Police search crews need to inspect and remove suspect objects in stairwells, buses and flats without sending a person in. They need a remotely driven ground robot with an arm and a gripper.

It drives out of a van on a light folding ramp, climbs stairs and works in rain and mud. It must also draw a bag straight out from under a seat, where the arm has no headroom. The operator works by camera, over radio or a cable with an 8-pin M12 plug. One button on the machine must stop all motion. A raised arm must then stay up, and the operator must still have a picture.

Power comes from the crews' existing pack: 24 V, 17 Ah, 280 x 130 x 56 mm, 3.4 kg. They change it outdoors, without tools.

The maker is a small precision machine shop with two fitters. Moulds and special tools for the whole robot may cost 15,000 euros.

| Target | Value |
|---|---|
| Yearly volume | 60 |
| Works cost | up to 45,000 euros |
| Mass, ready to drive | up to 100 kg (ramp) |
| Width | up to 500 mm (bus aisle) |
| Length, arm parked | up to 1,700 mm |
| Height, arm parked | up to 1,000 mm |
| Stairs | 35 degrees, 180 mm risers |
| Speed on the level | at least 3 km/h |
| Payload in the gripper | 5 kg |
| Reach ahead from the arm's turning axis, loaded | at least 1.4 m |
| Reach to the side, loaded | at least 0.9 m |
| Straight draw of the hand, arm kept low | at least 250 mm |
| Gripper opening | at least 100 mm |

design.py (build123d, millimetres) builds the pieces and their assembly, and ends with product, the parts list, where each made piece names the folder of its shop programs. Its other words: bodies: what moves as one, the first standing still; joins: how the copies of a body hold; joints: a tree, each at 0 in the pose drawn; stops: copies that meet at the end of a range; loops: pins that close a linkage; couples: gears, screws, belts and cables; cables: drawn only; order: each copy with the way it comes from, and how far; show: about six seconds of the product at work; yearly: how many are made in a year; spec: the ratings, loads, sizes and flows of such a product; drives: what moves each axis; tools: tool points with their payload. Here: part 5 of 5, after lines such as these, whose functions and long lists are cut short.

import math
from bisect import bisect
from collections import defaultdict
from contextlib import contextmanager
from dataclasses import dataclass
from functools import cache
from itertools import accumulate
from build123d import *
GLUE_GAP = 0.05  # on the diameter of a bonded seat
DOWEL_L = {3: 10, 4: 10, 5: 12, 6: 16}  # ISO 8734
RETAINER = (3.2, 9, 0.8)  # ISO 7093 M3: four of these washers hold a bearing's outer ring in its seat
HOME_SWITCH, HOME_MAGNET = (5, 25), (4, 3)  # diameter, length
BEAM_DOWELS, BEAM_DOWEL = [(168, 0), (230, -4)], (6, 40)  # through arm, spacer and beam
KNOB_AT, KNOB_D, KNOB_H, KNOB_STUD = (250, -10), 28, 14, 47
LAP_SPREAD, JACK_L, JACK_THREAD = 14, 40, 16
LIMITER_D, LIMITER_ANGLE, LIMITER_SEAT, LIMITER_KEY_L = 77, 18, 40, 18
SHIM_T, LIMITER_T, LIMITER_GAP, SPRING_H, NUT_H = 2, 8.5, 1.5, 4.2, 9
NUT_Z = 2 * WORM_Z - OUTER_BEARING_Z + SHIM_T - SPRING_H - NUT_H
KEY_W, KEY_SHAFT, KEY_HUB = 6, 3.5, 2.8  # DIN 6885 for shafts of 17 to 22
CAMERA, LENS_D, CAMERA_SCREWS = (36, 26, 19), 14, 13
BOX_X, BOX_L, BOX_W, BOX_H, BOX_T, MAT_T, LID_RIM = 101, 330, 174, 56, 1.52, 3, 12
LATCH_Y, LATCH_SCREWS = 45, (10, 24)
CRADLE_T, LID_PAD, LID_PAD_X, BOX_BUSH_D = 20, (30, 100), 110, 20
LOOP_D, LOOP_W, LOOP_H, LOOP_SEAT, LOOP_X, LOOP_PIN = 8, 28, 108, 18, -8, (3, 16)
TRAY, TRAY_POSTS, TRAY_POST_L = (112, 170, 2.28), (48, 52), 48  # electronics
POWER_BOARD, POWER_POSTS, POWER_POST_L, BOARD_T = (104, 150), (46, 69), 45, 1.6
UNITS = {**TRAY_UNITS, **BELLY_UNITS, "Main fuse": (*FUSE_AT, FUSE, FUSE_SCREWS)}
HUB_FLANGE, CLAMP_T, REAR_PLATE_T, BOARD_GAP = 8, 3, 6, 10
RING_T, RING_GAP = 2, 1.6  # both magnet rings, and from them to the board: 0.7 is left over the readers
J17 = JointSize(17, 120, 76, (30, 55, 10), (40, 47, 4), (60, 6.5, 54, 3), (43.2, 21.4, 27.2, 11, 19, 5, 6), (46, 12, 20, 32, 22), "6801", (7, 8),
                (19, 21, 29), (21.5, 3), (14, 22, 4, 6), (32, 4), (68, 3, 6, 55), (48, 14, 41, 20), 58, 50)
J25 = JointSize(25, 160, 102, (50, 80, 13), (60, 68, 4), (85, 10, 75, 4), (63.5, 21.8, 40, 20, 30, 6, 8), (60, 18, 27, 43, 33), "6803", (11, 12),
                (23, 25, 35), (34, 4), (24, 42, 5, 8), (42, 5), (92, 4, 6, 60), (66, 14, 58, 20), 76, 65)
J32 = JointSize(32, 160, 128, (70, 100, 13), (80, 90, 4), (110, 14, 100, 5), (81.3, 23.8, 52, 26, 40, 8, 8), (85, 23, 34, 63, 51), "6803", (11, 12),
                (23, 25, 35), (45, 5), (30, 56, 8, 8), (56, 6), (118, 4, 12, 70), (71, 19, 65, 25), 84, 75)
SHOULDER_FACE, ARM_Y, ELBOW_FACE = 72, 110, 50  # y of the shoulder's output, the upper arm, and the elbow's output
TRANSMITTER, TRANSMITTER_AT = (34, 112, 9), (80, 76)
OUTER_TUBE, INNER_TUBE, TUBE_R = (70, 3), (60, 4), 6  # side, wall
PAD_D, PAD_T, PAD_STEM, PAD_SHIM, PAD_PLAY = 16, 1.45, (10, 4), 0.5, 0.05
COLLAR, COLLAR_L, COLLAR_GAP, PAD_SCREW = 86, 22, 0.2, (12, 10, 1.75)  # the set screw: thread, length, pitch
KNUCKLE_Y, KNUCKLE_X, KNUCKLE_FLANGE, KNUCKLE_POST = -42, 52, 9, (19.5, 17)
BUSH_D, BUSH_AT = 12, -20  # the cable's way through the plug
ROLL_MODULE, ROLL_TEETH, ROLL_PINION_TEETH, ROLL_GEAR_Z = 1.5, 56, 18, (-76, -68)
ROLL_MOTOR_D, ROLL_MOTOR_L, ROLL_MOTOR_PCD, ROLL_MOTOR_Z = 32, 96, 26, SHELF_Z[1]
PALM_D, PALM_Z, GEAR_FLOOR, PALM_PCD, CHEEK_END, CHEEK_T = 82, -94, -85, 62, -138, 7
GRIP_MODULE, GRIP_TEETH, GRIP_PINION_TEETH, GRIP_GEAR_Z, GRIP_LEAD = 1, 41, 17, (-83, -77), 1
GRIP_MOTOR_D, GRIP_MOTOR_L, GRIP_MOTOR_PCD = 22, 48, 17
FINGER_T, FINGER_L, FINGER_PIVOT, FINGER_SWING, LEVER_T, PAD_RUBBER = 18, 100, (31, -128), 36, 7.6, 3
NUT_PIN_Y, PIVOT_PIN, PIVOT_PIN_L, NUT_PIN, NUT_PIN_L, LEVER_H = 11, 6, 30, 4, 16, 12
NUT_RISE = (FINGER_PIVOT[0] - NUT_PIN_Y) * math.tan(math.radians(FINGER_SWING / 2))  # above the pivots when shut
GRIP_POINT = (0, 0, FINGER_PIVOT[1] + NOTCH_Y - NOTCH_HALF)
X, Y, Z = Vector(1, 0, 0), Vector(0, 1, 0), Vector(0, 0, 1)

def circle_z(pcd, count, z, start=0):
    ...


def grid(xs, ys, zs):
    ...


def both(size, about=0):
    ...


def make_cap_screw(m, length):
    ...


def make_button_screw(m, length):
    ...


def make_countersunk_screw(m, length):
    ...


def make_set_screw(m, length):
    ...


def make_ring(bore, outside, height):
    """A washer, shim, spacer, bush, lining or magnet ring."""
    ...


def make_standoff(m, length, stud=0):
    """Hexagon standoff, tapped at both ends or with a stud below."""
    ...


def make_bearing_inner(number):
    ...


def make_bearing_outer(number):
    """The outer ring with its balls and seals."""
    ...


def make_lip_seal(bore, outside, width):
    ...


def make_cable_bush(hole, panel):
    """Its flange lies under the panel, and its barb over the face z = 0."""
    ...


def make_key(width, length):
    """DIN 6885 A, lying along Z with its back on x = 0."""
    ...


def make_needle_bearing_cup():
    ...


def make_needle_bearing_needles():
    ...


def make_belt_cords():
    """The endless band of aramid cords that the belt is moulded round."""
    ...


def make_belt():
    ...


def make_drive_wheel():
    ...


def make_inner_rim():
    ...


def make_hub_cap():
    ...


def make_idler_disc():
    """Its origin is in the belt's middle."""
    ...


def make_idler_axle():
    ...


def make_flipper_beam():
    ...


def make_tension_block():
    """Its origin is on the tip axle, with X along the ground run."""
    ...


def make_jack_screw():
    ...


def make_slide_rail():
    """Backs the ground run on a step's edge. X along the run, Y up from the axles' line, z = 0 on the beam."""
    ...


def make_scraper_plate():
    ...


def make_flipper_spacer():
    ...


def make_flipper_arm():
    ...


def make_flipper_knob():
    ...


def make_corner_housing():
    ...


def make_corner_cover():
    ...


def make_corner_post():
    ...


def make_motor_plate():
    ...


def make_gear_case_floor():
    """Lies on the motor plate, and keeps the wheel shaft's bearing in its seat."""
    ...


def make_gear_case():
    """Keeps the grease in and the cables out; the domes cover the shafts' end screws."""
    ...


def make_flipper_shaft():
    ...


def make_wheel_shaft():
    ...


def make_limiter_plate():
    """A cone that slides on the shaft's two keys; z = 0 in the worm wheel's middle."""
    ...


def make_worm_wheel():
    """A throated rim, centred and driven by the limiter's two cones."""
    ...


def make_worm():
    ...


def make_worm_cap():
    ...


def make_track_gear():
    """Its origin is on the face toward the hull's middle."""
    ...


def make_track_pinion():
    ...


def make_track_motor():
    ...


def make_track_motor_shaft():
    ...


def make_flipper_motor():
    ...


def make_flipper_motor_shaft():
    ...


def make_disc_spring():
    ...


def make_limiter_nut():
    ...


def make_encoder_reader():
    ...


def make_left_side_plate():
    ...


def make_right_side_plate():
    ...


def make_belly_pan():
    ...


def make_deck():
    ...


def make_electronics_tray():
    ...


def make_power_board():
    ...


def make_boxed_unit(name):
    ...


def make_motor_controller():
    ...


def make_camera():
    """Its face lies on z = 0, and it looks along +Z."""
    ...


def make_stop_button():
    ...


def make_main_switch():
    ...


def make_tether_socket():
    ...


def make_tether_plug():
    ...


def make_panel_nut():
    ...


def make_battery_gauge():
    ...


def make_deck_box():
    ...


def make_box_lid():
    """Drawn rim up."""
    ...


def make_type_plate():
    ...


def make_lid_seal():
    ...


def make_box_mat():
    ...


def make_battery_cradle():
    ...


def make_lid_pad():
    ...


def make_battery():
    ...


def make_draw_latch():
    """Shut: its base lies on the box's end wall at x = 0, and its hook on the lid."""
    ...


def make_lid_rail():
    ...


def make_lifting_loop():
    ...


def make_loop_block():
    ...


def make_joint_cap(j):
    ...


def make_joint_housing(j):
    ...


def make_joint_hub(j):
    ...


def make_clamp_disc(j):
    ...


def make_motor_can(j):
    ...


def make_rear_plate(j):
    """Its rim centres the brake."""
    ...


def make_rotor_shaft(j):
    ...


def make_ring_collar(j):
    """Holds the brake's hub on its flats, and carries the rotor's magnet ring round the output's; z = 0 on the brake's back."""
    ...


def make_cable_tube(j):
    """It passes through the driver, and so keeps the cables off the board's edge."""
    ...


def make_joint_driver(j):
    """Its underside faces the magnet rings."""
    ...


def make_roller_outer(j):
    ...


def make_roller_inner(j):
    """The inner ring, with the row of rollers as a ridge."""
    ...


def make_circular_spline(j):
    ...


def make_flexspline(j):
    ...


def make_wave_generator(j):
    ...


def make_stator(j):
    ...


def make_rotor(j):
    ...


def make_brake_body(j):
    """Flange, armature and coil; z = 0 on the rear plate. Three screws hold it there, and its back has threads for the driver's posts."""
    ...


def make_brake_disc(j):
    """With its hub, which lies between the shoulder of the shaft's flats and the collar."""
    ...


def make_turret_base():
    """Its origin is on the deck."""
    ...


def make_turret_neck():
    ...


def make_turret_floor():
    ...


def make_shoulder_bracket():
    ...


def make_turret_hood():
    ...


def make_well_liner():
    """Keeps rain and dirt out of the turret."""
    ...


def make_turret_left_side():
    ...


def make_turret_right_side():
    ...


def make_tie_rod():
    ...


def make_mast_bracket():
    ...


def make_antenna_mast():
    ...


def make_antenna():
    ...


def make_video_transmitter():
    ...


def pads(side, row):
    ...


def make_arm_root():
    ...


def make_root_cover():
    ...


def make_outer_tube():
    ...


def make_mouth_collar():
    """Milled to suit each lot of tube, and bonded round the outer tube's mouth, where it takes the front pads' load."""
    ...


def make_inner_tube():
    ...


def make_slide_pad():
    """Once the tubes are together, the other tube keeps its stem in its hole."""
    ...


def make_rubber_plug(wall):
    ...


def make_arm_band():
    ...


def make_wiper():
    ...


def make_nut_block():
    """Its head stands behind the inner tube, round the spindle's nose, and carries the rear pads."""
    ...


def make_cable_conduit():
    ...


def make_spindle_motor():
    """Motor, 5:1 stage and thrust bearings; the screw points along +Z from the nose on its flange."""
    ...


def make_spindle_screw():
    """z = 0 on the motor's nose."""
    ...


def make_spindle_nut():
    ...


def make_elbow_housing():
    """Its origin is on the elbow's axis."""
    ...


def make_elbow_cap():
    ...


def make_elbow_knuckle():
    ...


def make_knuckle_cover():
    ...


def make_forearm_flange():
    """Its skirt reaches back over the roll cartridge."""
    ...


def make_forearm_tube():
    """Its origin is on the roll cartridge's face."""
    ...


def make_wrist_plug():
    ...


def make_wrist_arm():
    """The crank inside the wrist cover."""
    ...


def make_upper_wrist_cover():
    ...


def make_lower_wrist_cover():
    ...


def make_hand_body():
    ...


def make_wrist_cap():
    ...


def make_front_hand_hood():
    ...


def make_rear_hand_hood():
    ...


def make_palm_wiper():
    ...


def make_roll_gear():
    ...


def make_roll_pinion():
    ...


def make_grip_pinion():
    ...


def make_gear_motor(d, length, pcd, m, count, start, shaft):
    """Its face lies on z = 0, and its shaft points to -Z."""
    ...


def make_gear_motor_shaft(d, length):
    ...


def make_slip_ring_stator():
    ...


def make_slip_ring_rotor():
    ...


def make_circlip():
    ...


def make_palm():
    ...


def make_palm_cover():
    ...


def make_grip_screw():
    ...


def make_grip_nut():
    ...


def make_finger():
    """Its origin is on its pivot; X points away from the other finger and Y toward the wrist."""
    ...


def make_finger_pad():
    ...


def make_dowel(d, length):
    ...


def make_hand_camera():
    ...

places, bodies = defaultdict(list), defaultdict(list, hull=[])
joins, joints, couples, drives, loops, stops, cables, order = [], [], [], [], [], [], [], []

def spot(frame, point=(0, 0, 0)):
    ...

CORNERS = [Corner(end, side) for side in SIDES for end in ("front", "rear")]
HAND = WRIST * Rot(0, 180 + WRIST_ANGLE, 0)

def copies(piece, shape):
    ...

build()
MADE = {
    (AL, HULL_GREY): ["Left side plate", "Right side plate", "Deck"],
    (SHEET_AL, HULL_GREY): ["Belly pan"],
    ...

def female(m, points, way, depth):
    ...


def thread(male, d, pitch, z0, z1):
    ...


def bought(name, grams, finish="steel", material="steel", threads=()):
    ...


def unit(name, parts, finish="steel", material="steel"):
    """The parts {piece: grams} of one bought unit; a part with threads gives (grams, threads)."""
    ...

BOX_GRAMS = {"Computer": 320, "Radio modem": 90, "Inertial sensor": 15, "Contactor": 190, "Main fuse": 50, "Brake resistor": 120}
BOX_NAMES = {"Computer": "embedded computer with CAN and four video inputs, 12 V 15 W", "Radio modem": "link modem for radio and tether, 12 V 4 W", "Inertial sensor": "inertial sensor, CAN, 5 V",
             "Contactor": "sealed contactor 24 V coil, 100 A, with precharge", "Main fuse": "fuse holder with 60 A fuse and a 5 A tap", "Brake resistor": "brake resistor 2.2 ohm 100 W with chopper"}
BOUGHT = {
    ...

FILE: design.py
    **unit("brushless planetary gear motor 22 mm 24 V 20 W, 0.6 N m at 320 rpm, with encoder and CAN driver",
           {"Grip motor": (95, female(2, circle_z(GRIP_MOTOR_PCD, 2, 0, 90), -Z, 4)), "Grip motor shaft": 3}, "blackened steel"),
    **unit("capsule slip ring 12.5 mm, 12 ways, 2 A a way", {"Slip ring stator": 8, "Slip ring rotor": 2}, "black plastic", "PC"),
    **{name: bought(BOX_NAMES[name], BOX_GRAMS[name], "black paint", "aluminium", female(3, grid(both(half), [0], [0]), -Z, 7)) for name, (_, _, _, half) in UNITS.items()},
    "Motor controller": bought("two-channel brushless motor controller 24 V, 30 A a channel, CAN, with brake outputs", 150, "black paint", "aluminium"),
    "Battery": bought("lithium-ion battery pack 24 V 17 Ah, 60 A, with protection board, thermistor and two plug poles", 3400, "black plastic", "ABS"),
    "Battery gauge": bought("battery gauge display 24 V, sealed", 10, "black plastic", "PC"),
    "Camera": bought("sealed camera with lamps, 12 V 2 W", 45, "black paint", "aluminium", female(3, grid(both(CAMERA_SCREWS), [0], [0]), Z, 8)),
    "Hand camera": bought("bullet camera with lamp, 16 mm, 24 V 1 W", 25, "black paint", "aluminium"),
    "Video transmitter": bought("video and radio transceiver 12 V 5 W", 70, "aluminium", "aluminium", female(3, grid([0], both(TRANSMITTER[1] / 2 - 12), [0]), -Z, 7)),
    "Antenna": bought("whip antenna 2.4 GHz with M4 stud", 15, "black plastic", "TPU", thread(True, 4, 0.7, 0, -8)),
    "Stop button": bought("short-body sealed emergency stop switch, 16 mm, two NC contacts", 25, "#b5323c plastic", "PA6", thread(True, 16, 1, 0, -12)),
    "Main switch": bought("panel push button 16 mm, latching, flush, 3 A", 16, "stainless steel", "stainless steel 304", thread(True, 16, 1, 0, -15)),
    "Tether socket": bought("circular panel socket M12, 8 pins, M16 fixing thread", 22, "chrome", "brass", thread(True, 16, 1, 0, -11) + thread(True, 12, 1, 5, 14)),
    "Tether plug": bought("circular cable plug M12, 8 pins, moulded", 25, "black plastic", "TPU", thread(False, 12, 1, 5, 14)),
    "Panel nut": bought("panel nut M16x1", 5, "chrome", "brass", thread(False, 16, 1, 0, 4)),
    "Draw latch": bought("stainless draw latch", 30, "stainless steel", "stainless steel 304", female(3, grid([0], [0], LATCH_SCREWS), -X, 6)),
    "Flipper knob": bought("knurled knob 28 mm with stud M8x47", 28, "black plastic", "steel", thread(True, 8, 1.25, 0, -KNOB_STUD)),
    "Flipper seal": bought("rotary shaft seal 50 x 65 x 8, nbr", 18, "black rubber", "rubber"),
    "Wheel shaft seal": bought("rotary shaft seal 25 x 32 x 4, nbr", 2, "black rubber", "rubber"),
    "Disc spring": bought("disc spring 80 x 41 x 3, free height 5.3, set to 7500 N", 87, "blackened steel", "spring steel"),
    "Limiter nut": bought("slotted round nut DIN 981 KM8, M40x1.5", 85, threads=thread(False, LIMITER_SEAT, 1.5, 0, NUT_H)),
    "Limiter shim": bought("shim ring DIN 988 40 x 50 x 2", 11),
    "Flipper encoder ring": bought("magnetic encoder ring 52, bore 35, absolute 18 bit", 45, "blackened steel"),
    "Flipper encoder reader": bought("magnetic encoder reader, absolute 18 bit, 5 V", 20, "zinc", "zinc"),
    "Key 6x6x36": bought("parallel key DIN 6885 A 6 x 6 x 36", 10),
    "Key 6x6x18": bought("parallel key DIN 6885 A 6 x 6 x 18", 4.7),
    "Key 6x6x12": bought("parallel key DIN 6885 A 6 x 6 x 12", 3),
    "Washer M6": bought("large washer ISO 7093 M6, 6.4 x 18 x 1.6", 3, "stainless steel"),
    "Washer M3": bought("large washer ISO 7093 M3, 3.2 x 9 x 0.8", 0.35, "zinc steel"),
    "Box spacer": bought("aluminium spacer 8 x 5.3 x 3", 0.2, "aluminium", "aluminium"),
    "End washer": bought("shaft end washer 6.4 x 26 x 2", 8),
    "Jack screw": {"bought": f"ISO4017 M6x{JACK_L}"},
    "Driver post": bought("hexagon standoff M3 x 10, male and female", 1.8, "brass", "brass", thread(True, 3, 0.5, 0, -6) + thread(False, 3, 0.5, BOARD_GAP, BOARD_GAP - 7.5)),
    "Pad shim": bought("shim ring DIN 988 10 x 16 x 0.5, picked from 0.1 to 1", 0.5),
    "Home switch": bought("Hall switch, smooth barrel 5 x 25, 24 V", 4, "stainless steel", "stainless steel 304"),
    "Home magnet": {"bought": "MAGNET {}x{}".format(*HOME_MAGNET)},
    "Belt cords": bought("endless band of aramid cords, rubberised, 56 x 1", 100, "#3c3d3e rubber", "fabric"),
    "Tray post": bought("hexagon standoff M4 x 48", 5, "aluminium", "aluminium", thread(False, 4, 0.7, 0, 10) + thread(False, 4, 0.7, TRAY_POST_L, TRAY_POST_L - 10)),
    "Board post": bought("hexagon standoff M3 x 45", 3, "aluminium", "aluminium", thread(False, 3, 0.5, 0, 7.5) + thread(False, 3, 0.5, POWER_POST_L, POWER_POST_L - 7.5)),
    "Knuckle post": bought("hexagon standoff M4 x 83, male and female", 9, "aluminium", "aluminium", thread(True, 4, 0.7, 0, -8) + thread(False, 4, 0.7, 83, 73)),
    "Circlip": {**bought("external circlip DIN 471 25", 2, "blackened steel", "spring steel"), "flexible": True},
    "Cable bush": {**bought("snap-in nylon cable bush for a 12 mm hole, 6 mm panel", 0.5, "black plastic", "PA6"), "flexible": True},
    "Box bush": {**bought("snap-in nylon cable bush for a 20 mm hole, 1.5 mm panel", 0.6, "black plastic", "PA6"), "flexible": True},
    "Access plug": bought("low rubber blanking plug for a 10 mm hole, 3 mm panel", 0.6, "#a8a9a6 rubber", "rubber"),
    "Lid vent": bought("rubber vent plug with membrane for a 10 mm hole, 1.5 mm panel", 0.6, "#d6d6d2 rubber", "rubber"),
    "Grip bush": bought("wrapped bush 8 x 10 x 6", 1.5, "bronze", "bronze"),
    "Grip thrust bearing": bought("needle thrust bearing AXK 0821 with washers, 8 x 21 x 4", 7),
    **{name: bought(f"hardened dowel pin {d} m6 x {length}, steel, ISO 8734", grams)
       for name, (d, length), grams in (("Nut pin", (NUT_PIN, NUT_PIN_L), 1.6), ("Finger pin", (PIVOT_PIN, PIVOT_PIN_L), 6.6), ("Loop pin", LOOP_PIN, 0.9))},
    **{f"Dowel {d}x{length}": bought(f"hardened dowel pin {d} m6 x {length}, steel, ISO 8734", round(0.0062 * d * d * length, 1)) for d, length in (*DOWEL_L.items(), BEAM_DOWEL)},
}
PIECES = {name: {"folder": name.lower().replace(" ", "_"), "material": material, "finish": finish} for (material, finish), names in MADE.items() for name in names}
PIECES["Flipper shaft"]["threads"] = thread(True, LIMITER_SEAT, 1.5, NUT_Z - 0.8, NUT_Z + NUT_H + 3)
PIECES["Mouth collar"]["threads"] = [{"male": False, "d": PAD_SCREW[0], "pitch": PAD_SCREW[2], "from": list(p), "to": list(p - way * (COLLAR - OUTER_TUBE[0] - COLLAR_GAP) / 2)}
                                     for points, way in pads(COLLAR, 1) for p in points]
PIECES["Grip screw"]["threads"] = thread(True, 8, GRIP_LEAD, FINGER_PIVOT[1] - NUT_RISE - 6, PALM_Z - 12)
PIECES["Grip nut"]["threads"] = thread(False, 8, GRIP_LEAD, -5, 5)

TRACK_WAY = {"left": 1, "right": -1}  # forward


if __name__ == "__main__":
    assembly = Compound(children=[
        *copies("Belly pan", make_belly_pan()),  # Belly pan
        *copies("Camera", make_camera()),  # Camera
        *copies("Stop button", make_stop_button()),  # Stop button
        *copies("Panel nut", make_panel_nut()),  # Panel nut
        *copies("Main switch", make_main_switch()),  # Main switch
        *copies("Tether socket", make_tether_socket()),  # Tether socket
        *copies("Tether plug", make_tether_plug()),  # Tether plug
        *copies("Contactor", make_boxed_unit("Contactor")),  # Contactor
        *copies("Main fuse", make_boxed_unit("Main fuse")),  # Main fuse
        *copies("Brake resistor", make_boxed_unit("Brake resistor")),  # Brake resistor
        *copies("Tray post", make_standoff(4, TRAY_POST_L)),  # Tray post
        *copies("Electronics tray", make_electronics_tray()),  # Electronics tray
        *copies("Computer", make_boxed_unit("Computer")),  # Computer
        *copies("Radio modem", make_boxed_unit("Radio modem")),  # Radio modem
        *copies("Inertial sensor", make_boxed_unit("Inertial sensor")),  # Inertial sensor
        *copies("Board post", make_standoff(3, POWER_POST_L)),  # Board post
        *copies("Power board", make_power_board()),  # Power board
        *copies("Left side plate", make_left_side_plate()),  # Left side plate
        *copies("Corner housing", make_corner_housing()),  # Corner housing
        *copies("Flipper seal", make_lip_seal(50, 65, 8)),  # Flipper seal
        *copies("Bearing 6909 inner ring", make_bearing_inner("6909")),  # Bearing 6909 inner ring
        *copies("Bearing 6909 outer ring", make_bearing_outer("6909")),  # Bearing 6909 outer ring
        *copies("Flipper shaft", make_flipper_shaft()),  # Flipper shaft
        *copies("Limiter shim", make_ring(LIMITER_SEAT + 0.1, 50, SHIM_T)),  # Limiter shim
        *copies("Limiter plate", make_limiter_plate()),  # Limiter plate
        *copies("Key 6x6x18", make_key(KEY_W, LIMITER_KEY_L)),  # Key 6x6x18
        *copies("Worm wheel", make_worm_wheel()),  # Worm wheel
        *copies("Disc spring", make_disc_spring()),  # Disc spring
        *copies("Limiter nut", make_limiter_nut()),  # Limiter nut
        *copies("Bearing 6807 inner ring", make_bearing_inner("6807")),  # Bearing 6807 inner ring
        *copies("Bearing 6807 outer ring", make_bearing_outer("6807")),  # Bearing 6807 outer ring
        *copies("Corner cover", make_corner_cover()),  # Corner cover
        *copies("Flipper encoder ring", make_ring(35 + GLUE_GAP, 52, 6)),  # Flipper encoder ring
        *copies("Flipper encoder reader", make_encoder_reader()),  # Flipper encoder reader
        *copies("Worm", make_worm()),  # Worm
        *copies("Bearing 7201 inner ring", make_bearing_inner("7201")),  # Bearing 7201 inner ring
        *copies("Bearing 7201 outer ring", make_bearing_outer("7201")),  # Bearing 7201 outer ring
        *copies("Flipper motor", make_flipper_motor()),  # Flipper motor
        *copies("Flipper motor shaft", make_flipper_motor_shaft()),  # Flipper motor shaft
        *copies("Worm cap", make_worm_cap()),  # Worm cap
        *copies("Needle bearing cup", make_needle_bearing_cup()),  # Needle bearing cup
        *copies("Needle bearing needles", make_needle_bearing_needles()),  # Needle bearing needles
        *copies("Wheel shaft seal", make_lip_seal(25, 32, 4)),  # Wheel shaft seal
        *copies("Wheel shaft", make_wheel_shaft()),  # Wheel shaft
        *copies("Corner post", make_corner_post()),  # Corner post
        *copies("Motor plate", make_motor_plate()),  # Motor plate
        *copies("Track motor", make_track_motor()),  # Track motor
        *copies("Track motor shaft", make_track_motor_shaft()),  # Track motor shaft
        *copies("Bearing 6804 inner ring", make_bearing_inner("6804")),  # Bearing 6804 inner ring
        *copies("Bearing 6804 outer ring", make_bearing_outer("6804")),  # Bearing 6804 outer ring
        *copies("Key 6x6x12", make_key(KEY_W, 12)),  # Key 6x6x12
        *copies("Washer M3", make_ring(*RETAINER)),  # Washer M3
        *copies("Track gear", make_track_gear()),  # Track gear
        *copies("Track pinion", make_track_pinion()),  # Track pinion
        *copies("Gear case floor", make_gear_case_floor()),  # Gear case floor
        *copies("Gear case", make_gear_case()),  # Gear case
        *copies("End washer", make_ring(6.4, 26, 2)),  # End washer
        *copies("Washer M6", make_ring(6.4, 18, 1.6)),  # Washer M6
        *copies("Motor controller", make_motor_controller()),  # Motor controller
        *copies("Battery gauge", make_battery_gauge()),  # Battery gauge
        *copies("Right side plate", make_right_side_plate()),  # Right side plate
        *copies("Deck", make_deck()),  # Deck
        *copies("Turret base", make_turret_base()),  # Turret base
        *copies("Loop block", make_loop_block()),  # Loop block
        *copies("Lifting loop", make_lifting_loop()),  # Lifting loop
        *copies("Loop pin", make_dowel(*LOOP_PIN)),  # Loop pin
        *copies("Flipper arm", make_flipper_arm()),  # Flipper arm
        *copies("Flipper spacer", make_flipper_spacer()),  # Flipper spacer
        *copies("Dowel 6x40", make_dowel(*BEAM_DOWEL)),  # Dowel 6x40
        *copies("Dowel 3x10", make_dowel(3, DOWEL_L[3])),  # Dowel 3x10
        *copies("Dowel 4x10", make_dowel(4, DOWEL_L[4])),  # Dowel 4x10
        *copies("Dowel 5x12", make_dowel(5, DOWEL_L[5])),  # Dowel 5x12
        *copies("Dowel 6x16", make_dowel(6, DOWEL_L[6])),  # Dowel 6x16
        *copies("Flipper beam", make_flipper_beam()),  # Flipper beam
        *copies("Jack screw", make_jack_screw()),  # Jack screw
        *copies("Tension block", make_tension_block()),  # Tension block
        *copies("Slide rail", make_slide_rail()),  # Slide rail
        *copies("Scraper plate", make_scraper_plate()),  # Scraper plate
        *copies("Bearing 6001 inner ring", make_bearing_inner("6001")),  # Bearing 6001 inner ring
        *copies("Bearing 6001 outer ring", make_bearing_outer("6001")),  # Bearing 6001 outer ring
        *copies("Idler axle", make_idler_axle()),  # Idler axle
        *copies("Idler disc", make_idler_disc()),  # Idler disc
        *copies("Flipper knob", make_flipper_knob()),  # Flipper knob
        *copies("Key 6x6x36", make_key(KEY_W, 36)),  # Key 6x6x36
        *copies("Drive wheel", make_drive_wheel()),  # Drive wheel
        *copies("Inner rim", make_inner_rim()),  # Inner rim
        *copies("Hub cap", make_hub_cap()),  # Hub cap
        *copies("Belt", make_belt()),  # Belt
        *copies("Belt cords", make_belt_cords()),  # Belt cords
        *copies("Box mat", make_box_mat()),  # Box mat
        *copies("Box spacer", make_ring(5.3, 8, MAT_T)),  # Box spacer
        *copies("Deck box", make_deck_box()),  # Deck box
        *copies("Box bush", make_cable_bush(BOX_BUSH_D, BOX_T)),  # Box bush
        *copies("Draw latch", make_draw_latch()),  # Draw latch
        *copies("Battery cradle", make_battery_cradle()),  # Battery cradle
        *copies("Battery", make_battery()),  # Battery
        *copies("Type plate", make_type_plate()),  # Type plate
        *copies("Box lid", make_box_lid()),  # Box lid
        *copies("Lid vent", make_rubber_plug(BOX_T)),  # Lid vent
        *copies("Lid seal", make_lid_seal()),  # Lid seal
        *copies("Lid pad", make_lid_pad()),  # Lid pad
        *copies("Lid rail", make_lid_rail()),  # Lid rail
        *copies("Joint housing 25", make_joint_housing(J25)),  # Joint housing 25
        *copies("Crossed roller 25 outer ring", make_roller_outer(J25)),  # Crossed roller 25 outer ring
        *copies("Crossed roller 25 inner ring", make_roller_inner(J25)),  # Crossed roller 25 inner ring
        *copies("Joint hub 25", make_joint_hub(J25)),  # Joint hub 25
        *copies("Joint cap 25", make_joint_cap(J25)),  # Joint cap 25
        *copies("Joint seal 25", make_lip_seal(*J25.seal)),  # Joint seal 25
        *copies("Clamp disc 25", make_clamp_disc(J25)),  # Clamp disc 25
        *copies("Flexspline 25", make_flexspline(J25)),  # Flexspline 25
        *copies("Circular spline 25", make_circular_spline(J25)),  # Circular spline 25
        *copies("Motor can 25", make_motor_can(J25)),  # Motor can 25
        *copies("Stator 25", make_stator(J25)),  # Stator 25
        *copies("Bearing 6803 inner ring", make_bearing_inner("6803")),  # Bearing 6803 inner ring
        *copies("Bearing 6803 outer ring", make_bearing_outer("6803")),  # Bearing 6803 outer ring
        *copies("Rotor shaft 25", make_rotor_shaft(J25)),  # Rotor shaft 25
        *copies("Rotor 25", make_rotor(J25)),  # Rotor 25
        *copies("Wave generator 25", make_wave_generator(J25)),  # Wave generator 25
        *copies("Rear plate 25", make_rear_plate(J25)),  # Rear plate 25
        *copies("Brake 66 body", make_brake_body(J25)),  # Brake 66 body
        *copies("Brake 66 disc", make_brake_disc(J25)),  # Brake 66 disc
        *copies("Ring collar 17", make_ring_collar(J25)),  # Ring collar 17
        *copies("Rotor magnet ring 25", make_ring(*J25.rings[1:], RING_T)),  # Rotor magnet ring 25
        *copies("Cable tube 25", make_cable_tube(J25)),  # Cable tube 25
        *copies("Output magnet ring 12", make_ring(J25.tube[1] + GLUE_GAP, J25.rings[0], RING_T)),  # Output magnet ring 12
        *copies("Driver post", make_standoff(3, BOARD_GAP, 6)),  # Driver post
        *copies("Joint driver 76", make_joint_driver(J25)),  # Joint driver 76
        *copies("Turret neck", make_turret_neck()),  # Turret neck
        *copies("Turret floor", make_turret_floor()),  # Turret floor
        *copies("Shoulder bracket", make_shoulder_bracket()),  # Shoulder bracket
        *copies("Joint housing 32", make_joint_housing(J32)),  # Joint housing 32
        *copies("Crossed roller 32 outer ring", make_roller_outer(J32)),  # Crossed roller 32 outer ring
        *copies("Crossed roller 32 inner ring", make_roller_inner(J32)),  # Crossed roller 32 inner ring
        *copies("Joint hub 32", make_joint_hub(J32)),  # Joint hub 32
        *copies("Joint cap 32", make_joint_cap(J32)),  # Joint cap 32
        *copies("Joint seal 32", make_lip_seal(*J32.seal)),  # Joint seal 32
        *copies("Clamp disc 32", make_clamp_disc(J32)),  # Clamp disc 32
        *copies("Flexspline 32", make_flexspline(J32)),  # Flexspline 32
        *copies("Circular spline 32", make_circular_spline(J32)),  # Circular spline 32
        *copies("Motor can 32", make_motor_can(J32)),  # Motor can 32
        *copies("Stator 32", make_stator(J32)),  # Stator 32
        *copies("Rotor shaft 32", make_rotor_shaft(J32)),  # Rotor shaft 32
        *copies("Rotor 32", make_rotor(J32)),  # Rotor 32
        *copies("Wave generator 32", make_wave_generator(J32)),  # Wave generator 32
        *copies("Rear plate 32", make_rear_plate(J32)),  # Rear plate 32
        *copies("Brake 71 body", make_brake_body(J32)),  # Brake 71 body
        *copies("Brake 71 disc", make_brake_disc(J32)),  # Brake 71 disc
        *copies("Cable tube 32", make_cable_tube(J32)),  # Cable tube 32
        *copies("Joint driver 84", make_joint_driver(J32)),  # Joint driver 84
        *copies("Turret hood", make_turret_hood()),  # Turret hood
        *copies("Well liner", make_well_liner()),  # Well liner
        *copies("Turret left side", make_turret_left_side()),  # Turret left side
        *copies("Tie rod", make_tie_rod()),  # Tie rod
        *copies("Video transmitter", make_video_transmitter()),  # Video transmitter
        *copies("Mast bracket", make_mast_bracket()),  # Mast bracket
        *copies("Antenna mast", make_antenna_mast()),  # Antenna mast
        *copies("Antenna", make_antenna()),  # Antenna
        *copies("Turret right side", make_turret_right_side()),  # Turret right side
        *copies("Arm root", make_arm_root()),  # Arm root
        *copies("Spindle motor", make_spindle_motor()),  # Spindle motor
        *copies("Spindle screw", make_spindle_screw()),  # Spindle screw
        *copies("Spindle nut", make_spindle_nut()),  # Spindle nut
        *copies("Cable conduit", make_cable_conduit()),  # Cable conduit
        *copies("Root cover", make_root_cover()),  # Root cover
        *copies("Nut block", make_nut_block()),  # Nut block
        *copies("Inner tube", make_inner_tube()),  # Inner tube
        *copies("Home switch", make_dowel(*HOME_SWITCH)),  # Home switch
        *copies("Home magnet", make_dowel(*HOME_MAGNET)),  # Home magnet
        *copies("Pad shim", make_ring(PAD_STEM[0] + 0.1, PAD_D, PAD_SHIM)),  # Pad shim
        *copies("Slide pad", make_slide_pad()),  # Slide pad
        *copies("Outer tube", make_outer_tube()),  # Outer tube
        *copies("Arm band", make_arm_band()),  # Arm band
        *copies("Mouth collar", make_mouth_collar()),  # Mouth collar
        *copies("Wiper", make_wiper()),  # Wiper
        *copies("Elbow housing", make_elbow_housing()),  # Elbow housing
        *copies("Access plug", make_rubber_plug(OUTER_TUBE[1])),  # Access plug
        *copies("Elbow cap", make_elbow_cap()),  # Elbow cap
        *copies("Elbow knuckle", make_elbow_knuckle()),  # Elbow knuckle
        *copies("Knuckle post", make_standoff(4, ELBOW_FACE - KNUCKLE_FLANGE - KNUCKLE_Y, 8)),  # Knuckle post
        *copies("Joint housing 17", make_joint_housing(J17)),  # Joint housing 17
        *copies("Crossed roller 17 outer ring", make_roller_outer(J17)),  # Crossed roller 17 outer ring
        *copies("Crossed roller 17 inner ring", make_roller_inner(J17)),  # Crossed roller 17 inner ring
        *copies("Joint hub 17", make_joint_hub(J17)),  # Joint hub 17
        *copies("Joint cap 17", make_joint_cap(J17)),  # Joint cap 17
        *copies("Joint seal 17", make_lip_seal(*J17.seal)),  # Joint seal 17
        *copies("Clamp disc 17", make_clamp_disc(J17)),  # Clamp disc 17
        *copies("Flexspline 17", make_flexspline(J17)),  # Flexspline 17
        *copies("Circular spline 17", make_circular_spline(J17)),  # Circular spline 17
        *copies("Motor can 17", make_motor_can(J17)),  # Motor can 17
        *copies("Stator 17", make_stator(J17)),  # Stator 17
        *copies("Bearing 6801 inner ring", make_bearing_inner("6801")),  # Bearing 6801 inner ring
        *copies("Bearing 6801 outer ring", make_bearing_outer("6801")),  # Bearing 6801 outer ring
        *copies("Rotor shaft 17", make_rotor_shaft(J17)),  # Rotor shaft 17
        *copies("Rotor 17", make_rotor(J17)),  # Rotor 17
        *copies("Wave generator 17", make_wave_generator(J17)),  # Wave generator 17
        *copies("Rear plate 17", make_rear_plate(J17)),  # Rear plate 17
        *copies("Brake 48 body", make_brake_body(J17)),  # Brake 48 body
        *copies("Brake 48 disc", make_brake_disc(J17)),  # Brake 48 disc
        *copies("Ring collar 12", make_ring_collar(J17)),  # Ring collar 12
        *copies("Rotor magnet ring 21", make_ring(*J17.rings[1:], RING_T)),  # Rotor magnet ring 21
        *copies("Cable tube 17", make_cable_tube(J17)),  # Cable tube 17
        *copies("Output magnet ring 8", make_ring(J17.tube[1] + GLUE_GAP, J17.rings[0], RING_T)),  # Output magnet ring 8
        *copies("Joint driver 58", make_joint_driver(J17)),  # Joint driver 58
        *copies("Knuckle cover", make_knuckle_cover()),  # Knuckle cover
        *copies("Forearm flange", make_forearm_flange()),  # Forearm flange
        *copies("Forearm tube", make_forearm_tube()),  # Forearm tube
        *copies("Wrist arm", make_wrist_arm()),  # Wrist arm
        *copies("Wrist plug", make_wrist_plug()),  # Wrist plug
        *copies("Cable bush", make_cable_bush(BUSH_D, 6)),  # Cable bush
        *copies("Hand body", make_hand_body()),  # Hand body
        *copies("Roll motor", make_gear_motor(ROLL_MOTOR_D, ROLL_MOTOR_L, ROLL_MOTOR_PCD, 3, 4, 45, 8)),  # Roll motor
        *copies("Roll motor shaft", make_gear_motor_shaft(8, ROLL_MOTOR_Z - ROLL_GEAR_Z[0])),  # Roll motor shaft
        *copies("Roll pinion", make_roll_pinion()),  # Roll pinion
        *copies("Bearing 3805 inner ring", make_bearing_inner("3805")),  # Bearing 3805 inner ring
        *copies("Bearing 3805 outer ring", make_bearing_outer("3805")),  # Bearing 3805 outer ring
        *copies("Palm", make_palm()),  # Palm
        *copies("Grip motor", make_gear_motor(GRIP_MOTOR_D, GRIP_MOTOR_L, GRIP_MOTOR_PCD, 2, 2, 90, 6)),  # Grip motor
        *copies("Grip motor shaft", make_gear_motor_shaft(6, GRIP_GEAR_Z[1] - PALM_Z)),  # Grip motor shaft
        *copies("Grip pinion", make_grip_pinion()),  # Grip pinion
        *copies("Hand camera", make_hand_camera()),  # Hand camera
        *copies("Grip bush", make_ring(8, 10, 6)),  # Grip bush
        *copies("Grip thrust bearing", make_ring(8.2, 21, 4)),  # Grip thrust bearing
        *copies("Grip screw", make_grip_screw()),  # Grip screw
        *copies("Grip nut", make_grip_nut()),  # Grip nut
        *copies("Nut pin", make_dowel(NUT_PIN, NUT_PIN_L)),  # Nut pin
        *copies("Finger", make_finger()),  # Finger
        *copies("Finger pad", make_finger_pad()),  # Finger pad
        *copies("Finger pin", make_dowel(PIVOT_PIN, PIVOT_PIN_L)),  # Finger pin
        *copies("Palm cover", make_palm_cover()),  # Palm cover
        *copies("Palm wiper", make_palm_wiper()),  # Palm wiper
        *copies("Roll gear", make_roll_gear()),  # Roll gear
        *copies("Circlip", make_circlip()),  # Circlip
        *copies("Slip ring stator", make_slip_ring_stator()),  # Slip ring stator
        *copies("Slip ring rotor", make_slip_ring_rotor()),  # Slip ring rotor
        *copies("Wrist cap", make_wrist_cap()),  # Wrist cap
        *copies("Front hand hood", make_front_hand_hood()),  # Front hand hood
        *copies("Rear hand hood", make_rear_hand_hood()),  # Rear hand hood
        *copies("Upper wrist cover", make_upper_wrist_cover()),  # Upper wrist cover
        *copies("Lower wrist cover", make_lower_wrist_cover()),  # Lower wrist cover
        *copies("Button screw M3x6", make_button_screw(3, 6)),  # Button screw M3x6
        *copies("Button screw M3x8", make_button_screw(3, 8)),  # Button screw M3x8
        *copies("Button screw M3x10", make_button_screw(3, 10)),  # Button screw M3x10
        *copies("Button screw M4x6", make_button_screw(4, 6)),  # Button screw M4x6
        *copies("Button screw M4x8", make_button_screw(4, 8)),  # Button screw M4x8
        *copies("Button screw M4x10", make_button_screw(4, 10)),  # Button screw M4x10
        *copies("Button screw M4x14", make_button_screw(4, 14)),  # Button screw M4x14
        *copies("Button screw M5x10", make_button_screw(5, 10)),  # Button screw M5x10
        *copies("Button screw M5x12", make_button_screw(5, 12)),  # Button screw M5x12
        *copies("Button screw M6x12", make_button_screw(6, 12)),  # Button screw M6x12
        *copies("Button screw M6x16", make_button_screw(6, 16)),  # Button screw M6x16
        *copies("Button screw M8x16", make_button_screw(8, 16)),  # Button screw M8x16
        *copies("Cap screw M2x10", make_cap_screw(2, 10)),  # Cap screw M2x10
        *copies("Cap screw M3x8", make_cap_screw(3, 8)),  # Cap screw M3x8
        *copies("Cap screw M3x12", make_cap_screw(3, 12)),  # Cap screw M3x12
        *copies("Cap screw M3x14", make_cap_screw(3, 14)),  # Cap screw M3x14
        *copies("Cap screw M3x18", make_cap_screw(3, 18)),  # Cap screw M3x18
        *copies("Cap screw M3x20", make_cap_screw(3, 20)),  # Cap screw M3x20
        *copies("Cap screw M3x25", make_cap_screw(3, 25)),  # Cap screw M3x25
        *copies("Cap screw M3x50", make_cap_screw(3, 50)),  # Cap screw M3x50
        *copies("Cap screw M3x55", make_cap_screw(3, 55)),  # Cap screw M3x55
        *copies("Cap screw M4x12", make_cap_screw(4, 12)),  # Cap screw M4x12
        *copies("Cap screw M4x14", make_cap_screw(4, 14)),  # Cap screw M4x14
        *copies("Cap screw M4x16", make_cap_screw(4, 16)),  # Cap screw M4x16
        *copies("Cap screw M4x20", make_cap_screw(4, 20)),  # Cap screw M4x20
        *copies("Cap screw M4x60", make_cap_screw(4, 60)),  # Cap screw M4x60
        *copies("Cap screw M4x65", make_cap_screw(4, 65)),  # Cap screw M4x65
        *copies("Cap screw M4x70", make_cap_screw(4, 70)),  # Cap screw M4x70
        *copies("Cap screw M5x12", make_cap_screw(5, 12)),  # Cap screw M5x12
        *copies("Cap screw M5x14", make_cap_screw(5, 14)),  # Cap screw M5x14
        *copies("Cap screw M5x16", make_cap_screw(5, 16)),  # Cap screw M5x16
        *copies("Cap screw M5x18", make_cap_screw(5, 18)),  # Cap screw M5x18
        *copies("Cap screw M5x40", make_cap_screw(5, 40)),  # Cap screw M5x40
        *copies("Cap screw M5x75", make_cap_screw(5, 75)),  # Cap screw M5x75
        *copies("Cap screw M6x16", make_cap_screw(6, 16)),  # Cap screw M6x16
        *copies("Cap screw M6x25", make_cap_screw(6, 25)),  # Cap screw M6x25
        *copies("Cap screw M8x18", make_cap_screw(8, 18)),  # Cap screw M8x18
        *copies("Cap screw M8x20", make_cap_screw(8, 20)),  # Cap screw M8x20
        *copies("Cap screw M8x45", make_cap_screw(8, 45)),  # Cap screw M8x45
        *copies("Countersunk screw M3x10", make_countersunk_screw(3, 10)),  # Countersunk screw M3x10
        *copies("Countersunk screw M4x10", make_countersunk_screw(4, 10)),  # Countersunk screw M4x10
        *copies("Countersunk screw M4x14", make_countersunk_screw(4, 14)),  # Countersunk screw M4x14
        *copies("Countersunk screw M8x20", make_countersunk_screw(8, 20)),  # Countersunk screw M8x20
        *copies("Set screw M3x6", make_set_screw(3, 6)),  # Set screw M3x6
        *copies("Set screw M12x10", make_set_screw(12, 10)),  # Set screw M12x10
    ])

product = {
    "name": "Four-flipper tracked robot with telescopic arm",
    "yearly": 60,
    "pieces": PIECES | BOUGHT,
    "bodies": bodies,
    # Thread-locker is listed on the screws and nuts that turn; all other screws get it too, and worms, gears, reducers and lead screws are greased
    "joins": joins,
    # Each range is the axis' own; "after" names only the first move that clears it, simplified. The controller keeps the arm off hull, flippers and tether.
    # It weighs the load by the shoulder's and elbow's currents as the lift begins, and with the joints' angles and the inertial sensor keeps the centre of mass
    # inside the belts that touch the ground: 5 kg goes to full reach ahead with the front flippers down, to 0.8 m with them raised, and to 1.1 m at the side.
    "joints": sorted(joints, key=lambda j: j["name"].endswith("rotor")),
    "couples": couples,
    "loops": loops,
    "stops": stops,
    "drives": drives,
    "tools": [{"on": "Palm-1", "at": spot(HAND, GRIP_POINT), "payload_kg": 5}],
    # Battery rail, 24 V, 17 Ah, 60 A, 10 mm2: battery, main fuse beside its poles in the deck box, contactor; the black lead returns from the power board.
    # Motor bus, 24 V, 60 A, behind the contactor; the power board fuses each branch:
    # - brake resistor with its chopper, 15 A, 2 x 1.5 mm2.
    # - each corner, 30 A, 2 x 4 mm2 and a CAN lead to a two-channel controller. Track motor (20 A peak): 3 x 2.5 mm2, and a cable for brake and encoder.
    #   Flipper motor (8 A peak): 3 x 1 mm2 with brake and encoder. The flipper's absolute encoder has a lead to the same controller.
    # - turret, 10 A, branch cable to its joint driver (8 A peak), which stores the count of its turns in a memory that needs no power.
    # - arm, 15 A, trunk cable through the turret's tube to the shoulder's driver (11 A peak), and by conduit and coil to the elbow's (8 A peak); both have plugs
    #   with two 8.5 A contacts a pole. Behind a 10 A fuse on the elbow's driver: branch cable to the roll's driver, and behind its 5 A fuse to the wrist's
    #   (4 A peak each). The controller keeps each sum under its fuse.
    # - each joint driver feeds its stator (three leads) and brake (0.3 to 0.5 A), and carries the readers of both magnet rings.
    # - from the shoulder's driver, 7 A fuse, 0.75 mm2: spindle motor (7 A peak, own driver and brake), which reads the telescope's home switch.
    # - from the wrist's driver, 5 A fuse, 0.35 mm2: roll motor (2 A peak, own driver), which reads the roll's home switch, and through the slip ring
    #   (three ways a pole, two for CAN, two for video) grip motor (2 A peak, own driver) and hand camera.
    # Logic rail, 24 V, from the main fuse's 5 A tap through a 3 A fuse and the main switch: battery gauge, and the contactor's coil (0.2 A) through both
    #   contacts of the stop button and the computer's enable switch. Main switch and stop button so drop the motor bus, and all brakes close.
    # 12 V, 3 A, from the logic rail by the power board's converter, and so alive after a stop: computer, both hull cameras, the tether's link,
    #   and the modem, whose cable carries power and data through the turret's tube to the transceiver with its two aerials and the turret's camera.
    # The arm's cables are drawn through tubes and conduit with their contacts crimped on, which then snap into the keyed housings.
    # Housings, couplers and ties are not drawn
    "cables": cables,
    "order": order,
    "show": [{"move": {"elbow": -60, "shoulder": -35} | {c.track: 360 * TRACK_WAY[c.side] for c in CORNERS}, "seconds": 1.3},
             {"move": {"turret": 150, "shoulder": -10, "telescope": 240, "elbow": -215, "wrist": 50, "grip": 12}, "seconds": 1.8},
             {"move": {"roll": 45, "hand roll": 90, "grip": 3}, "seconds": 0.8},
             {"move": {"turret": 100, "shoulder": -55, "telescope": 60, "elbow": -160, "roll": 0, "hand roll": 0}, "seconds": 1.2},
             {"move": {"front left flipper": 35, "front right flipper": 35, "rear left flipper": 25, "rear right flipper": 25}, "seconds": 1.2}],
    "spec": {"grams": 80000, "volts": 24, "size": [1480, 420, 870]},
}
